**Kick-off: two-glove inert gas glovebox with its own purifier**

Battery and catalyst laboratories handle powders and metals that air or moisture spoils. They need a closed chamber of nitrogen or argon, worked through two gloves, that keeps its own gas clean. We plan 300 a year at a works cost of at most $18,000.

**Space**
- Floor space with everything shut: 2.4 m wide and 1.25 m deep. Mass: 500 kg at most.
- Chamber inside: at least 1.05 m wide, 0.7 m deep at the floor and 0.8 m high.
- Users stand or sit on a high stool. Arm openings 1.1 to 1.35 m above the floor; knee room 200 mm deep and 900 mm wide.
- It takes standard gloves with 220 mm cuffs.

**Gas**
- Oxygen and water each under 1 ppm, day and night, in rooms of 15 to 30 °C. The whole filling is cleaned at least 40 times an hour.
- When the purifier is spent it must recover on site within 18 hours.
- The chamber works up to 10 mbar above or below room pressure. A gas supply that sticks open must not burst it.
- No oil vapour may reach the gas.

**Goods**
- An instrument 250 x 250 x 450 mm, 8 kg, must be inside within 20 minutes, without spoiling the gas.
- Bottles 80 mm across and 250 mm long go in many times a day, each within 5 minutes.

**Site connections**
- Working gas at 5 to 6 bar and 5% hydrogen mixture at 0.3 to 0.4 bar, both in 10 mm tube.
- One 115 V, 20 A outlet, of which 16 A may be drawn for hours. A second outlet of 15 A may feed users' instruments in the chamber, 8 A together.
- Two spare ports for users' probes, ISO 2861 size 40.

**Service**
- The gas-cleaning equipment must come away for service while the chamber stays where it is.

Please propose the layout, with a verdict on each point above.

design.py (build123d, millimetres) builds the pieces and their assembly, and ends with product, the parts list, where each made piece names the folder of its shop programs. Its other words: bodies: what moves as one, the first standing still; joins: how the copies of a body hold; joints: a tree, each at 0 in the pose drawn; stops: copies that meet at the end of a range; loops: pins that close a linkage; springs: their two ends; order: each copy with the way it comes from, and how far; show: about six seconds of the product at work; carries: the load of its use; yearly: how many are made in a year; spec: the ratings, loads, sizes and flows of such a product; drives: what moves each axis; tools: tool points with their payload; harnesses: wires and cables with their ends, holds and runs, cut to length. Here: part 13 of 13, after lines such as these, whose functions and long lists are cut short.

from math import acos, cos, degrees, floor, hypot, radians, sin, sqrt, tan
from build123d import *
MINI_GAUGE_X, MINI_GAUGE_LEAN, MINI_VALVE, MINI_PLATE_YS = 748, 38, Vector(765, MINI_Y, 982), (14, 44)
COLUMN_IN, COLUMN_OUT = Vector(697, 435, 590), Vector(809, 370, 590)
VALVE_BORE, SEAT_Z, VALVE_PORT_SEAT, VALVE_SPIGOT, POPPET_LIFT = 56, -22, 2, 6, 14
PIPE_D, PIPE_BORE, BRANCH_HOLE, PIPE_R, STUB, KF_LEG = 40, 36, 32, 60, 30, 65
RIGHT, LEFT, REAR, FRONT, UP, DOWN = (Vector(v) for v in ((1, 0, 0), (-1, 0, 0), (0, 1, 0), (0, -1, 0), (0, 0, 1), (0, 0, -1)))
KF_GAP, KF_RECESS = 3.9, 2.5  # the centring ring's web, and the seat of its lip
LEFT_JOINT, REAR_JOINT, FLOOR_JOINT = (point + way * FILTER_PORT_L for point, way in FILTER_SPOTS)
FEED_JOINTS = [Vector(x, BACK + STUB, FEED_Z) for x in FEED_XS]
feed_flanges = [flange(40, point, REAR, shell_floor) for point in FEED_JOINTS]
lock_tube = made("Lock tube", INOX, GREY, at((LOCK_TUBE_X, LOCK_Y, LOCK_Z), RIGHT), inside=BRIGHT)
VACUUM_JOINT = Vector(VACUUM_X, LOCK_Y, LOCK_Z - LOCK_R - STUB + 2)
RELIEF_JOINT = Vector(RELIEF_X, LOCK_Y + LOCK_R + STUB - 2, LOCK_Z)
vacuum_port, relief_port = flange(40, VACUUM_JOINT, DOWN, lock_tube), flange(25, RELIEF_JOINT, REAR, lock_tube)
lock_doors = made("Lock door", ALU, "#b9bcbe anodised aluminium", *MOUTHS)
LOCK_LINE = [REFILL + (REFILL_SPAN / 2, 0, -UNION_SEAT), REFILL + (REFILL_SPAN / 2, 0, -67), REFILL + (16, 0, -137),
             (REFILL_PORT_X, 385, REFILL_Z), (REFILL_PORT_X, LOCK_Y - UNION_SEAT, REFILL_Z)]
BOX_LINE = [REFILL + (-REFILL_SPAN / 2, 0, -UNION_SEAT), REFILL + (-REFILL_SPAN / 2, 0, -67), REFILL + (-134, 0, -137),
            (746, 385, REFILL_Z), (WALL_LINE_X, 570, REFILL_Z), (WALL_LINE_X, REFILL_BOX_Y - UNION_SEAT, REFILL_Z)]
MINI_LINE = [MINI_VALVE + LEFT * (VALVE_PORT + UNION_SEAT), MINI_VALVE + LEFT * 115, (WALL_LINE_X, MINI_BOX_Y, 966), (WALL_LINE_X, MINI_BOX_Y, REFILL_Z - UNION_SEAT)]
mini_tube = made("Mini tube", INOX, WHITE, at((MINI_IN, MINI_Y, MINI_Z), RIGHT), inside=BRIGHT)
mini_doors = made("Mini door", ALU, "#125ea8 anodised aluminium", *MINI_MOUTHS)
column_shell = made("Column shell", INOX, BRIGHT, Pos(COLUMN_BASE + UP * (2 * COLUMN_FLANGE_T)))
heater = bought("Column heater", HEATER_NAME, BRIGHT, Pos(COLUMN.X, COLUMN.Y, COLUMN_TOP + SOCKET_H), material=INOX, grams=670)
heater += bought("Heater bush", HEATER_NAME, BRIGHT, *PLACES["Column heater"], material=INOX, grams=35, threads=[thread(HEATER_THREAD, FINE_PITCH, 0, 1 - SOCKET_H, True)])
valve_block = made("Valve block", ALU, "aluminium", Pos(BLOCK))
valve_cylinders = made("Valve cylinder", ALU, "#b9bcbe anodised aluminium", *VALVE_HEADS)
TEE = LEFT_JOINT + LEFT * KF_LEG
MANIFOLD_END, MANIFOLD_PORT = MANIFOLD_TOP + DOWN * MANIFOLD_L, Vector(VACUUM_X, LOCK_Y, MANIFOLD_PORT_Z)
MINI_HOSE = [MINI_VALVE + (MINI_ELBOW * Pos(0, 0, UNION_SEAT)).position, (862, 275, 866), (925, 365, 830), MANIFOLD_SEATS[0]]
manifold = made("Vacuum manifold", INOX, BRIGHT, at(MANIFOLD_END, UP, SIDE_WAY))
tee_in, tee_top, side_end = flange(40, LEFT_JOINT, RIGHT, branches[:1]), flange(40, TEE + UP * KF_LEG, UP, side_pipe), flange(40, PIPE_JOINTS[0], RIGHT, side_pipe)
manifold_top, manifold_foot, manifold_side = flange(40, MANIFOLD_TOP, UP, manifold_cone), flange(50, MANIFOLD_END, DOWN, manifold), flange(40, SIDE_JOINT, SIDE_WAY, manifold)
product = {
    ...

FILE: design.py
    "spec": {
        "grams": 400000,
        "volts": 115, "watts": 1800, "mbar": 0.05, "range_c": [15, 30], "hot": {heater[0]: 250},
        "flows": [{"of": "nitrogen", "bar": 1, "in": VACUUM_JOINT + UP * 15, "out": MANIFOLD_END + UP * 15, "open": {"vacuum valve": 90}, "shut": {"vacuum valve": 0}, "bore": 14},
                  {"of": "nitrogen", "bar": 1, "in": BOX_LINE[-1], "out": LOCK_LINE[-1], "open": {"refill valve": 90}, "shut": {"refill valve": 0}, "bore": 6},
                  *[{"of": "nitrogen", "bar": 1, "in": MINI_VALVE + UP * 30, "out": end, "open": {"mini valve": turn}, "shut": {"mini valve": 0}, "bore": 5}
                    for end, turn in ((MINI_HOSE[0], 90), (MINI_LINE[-1], -90))],
                  {"of": "nitrogen", "bar": 0.02, "in": REAR_JOINT, "out": COLUMN_IN, "open": {"inlet valve": 0}, "shut": {"inlet valve": POPPET_LIFT}, "bore": 14},
                  {"of": "nitrogen", "bar": 0.02, "in": COLUMN_OUT, "out": FLOOR_JOINT, "open": {"outlet valve": 0}, "shut": {"outlet valve": POPPET_LIFT}, "bore": 12}],
        "loads": [{"in": copy, "bar": 6} for copy in valve_cylinders[:1] + valve_block],
        "vacuum": lock_tube + lock_doors + mini_tube + mini_doors + manifold + column_shell,
        "mates": [*[[stub[0], "KF40 flange", point + FRONT * (KF_GAP / 2), REAR] for stub, point in zip(feed_flanges, FEED_JOINTS)],
                  [tee_top[0], "KF40 flange", TEE + UP * (KF_LEG - KF_GAP / 2), UP], [relief_port[0], "KF25 flange", RELIEF_JOINT + FRONT * (KF_GAP / 2), REAR],
                  [manifold_foot[0], "KF50 flange", MANIFOLD_END + UP * (KF_GAP / 2), DOWN]]},
}
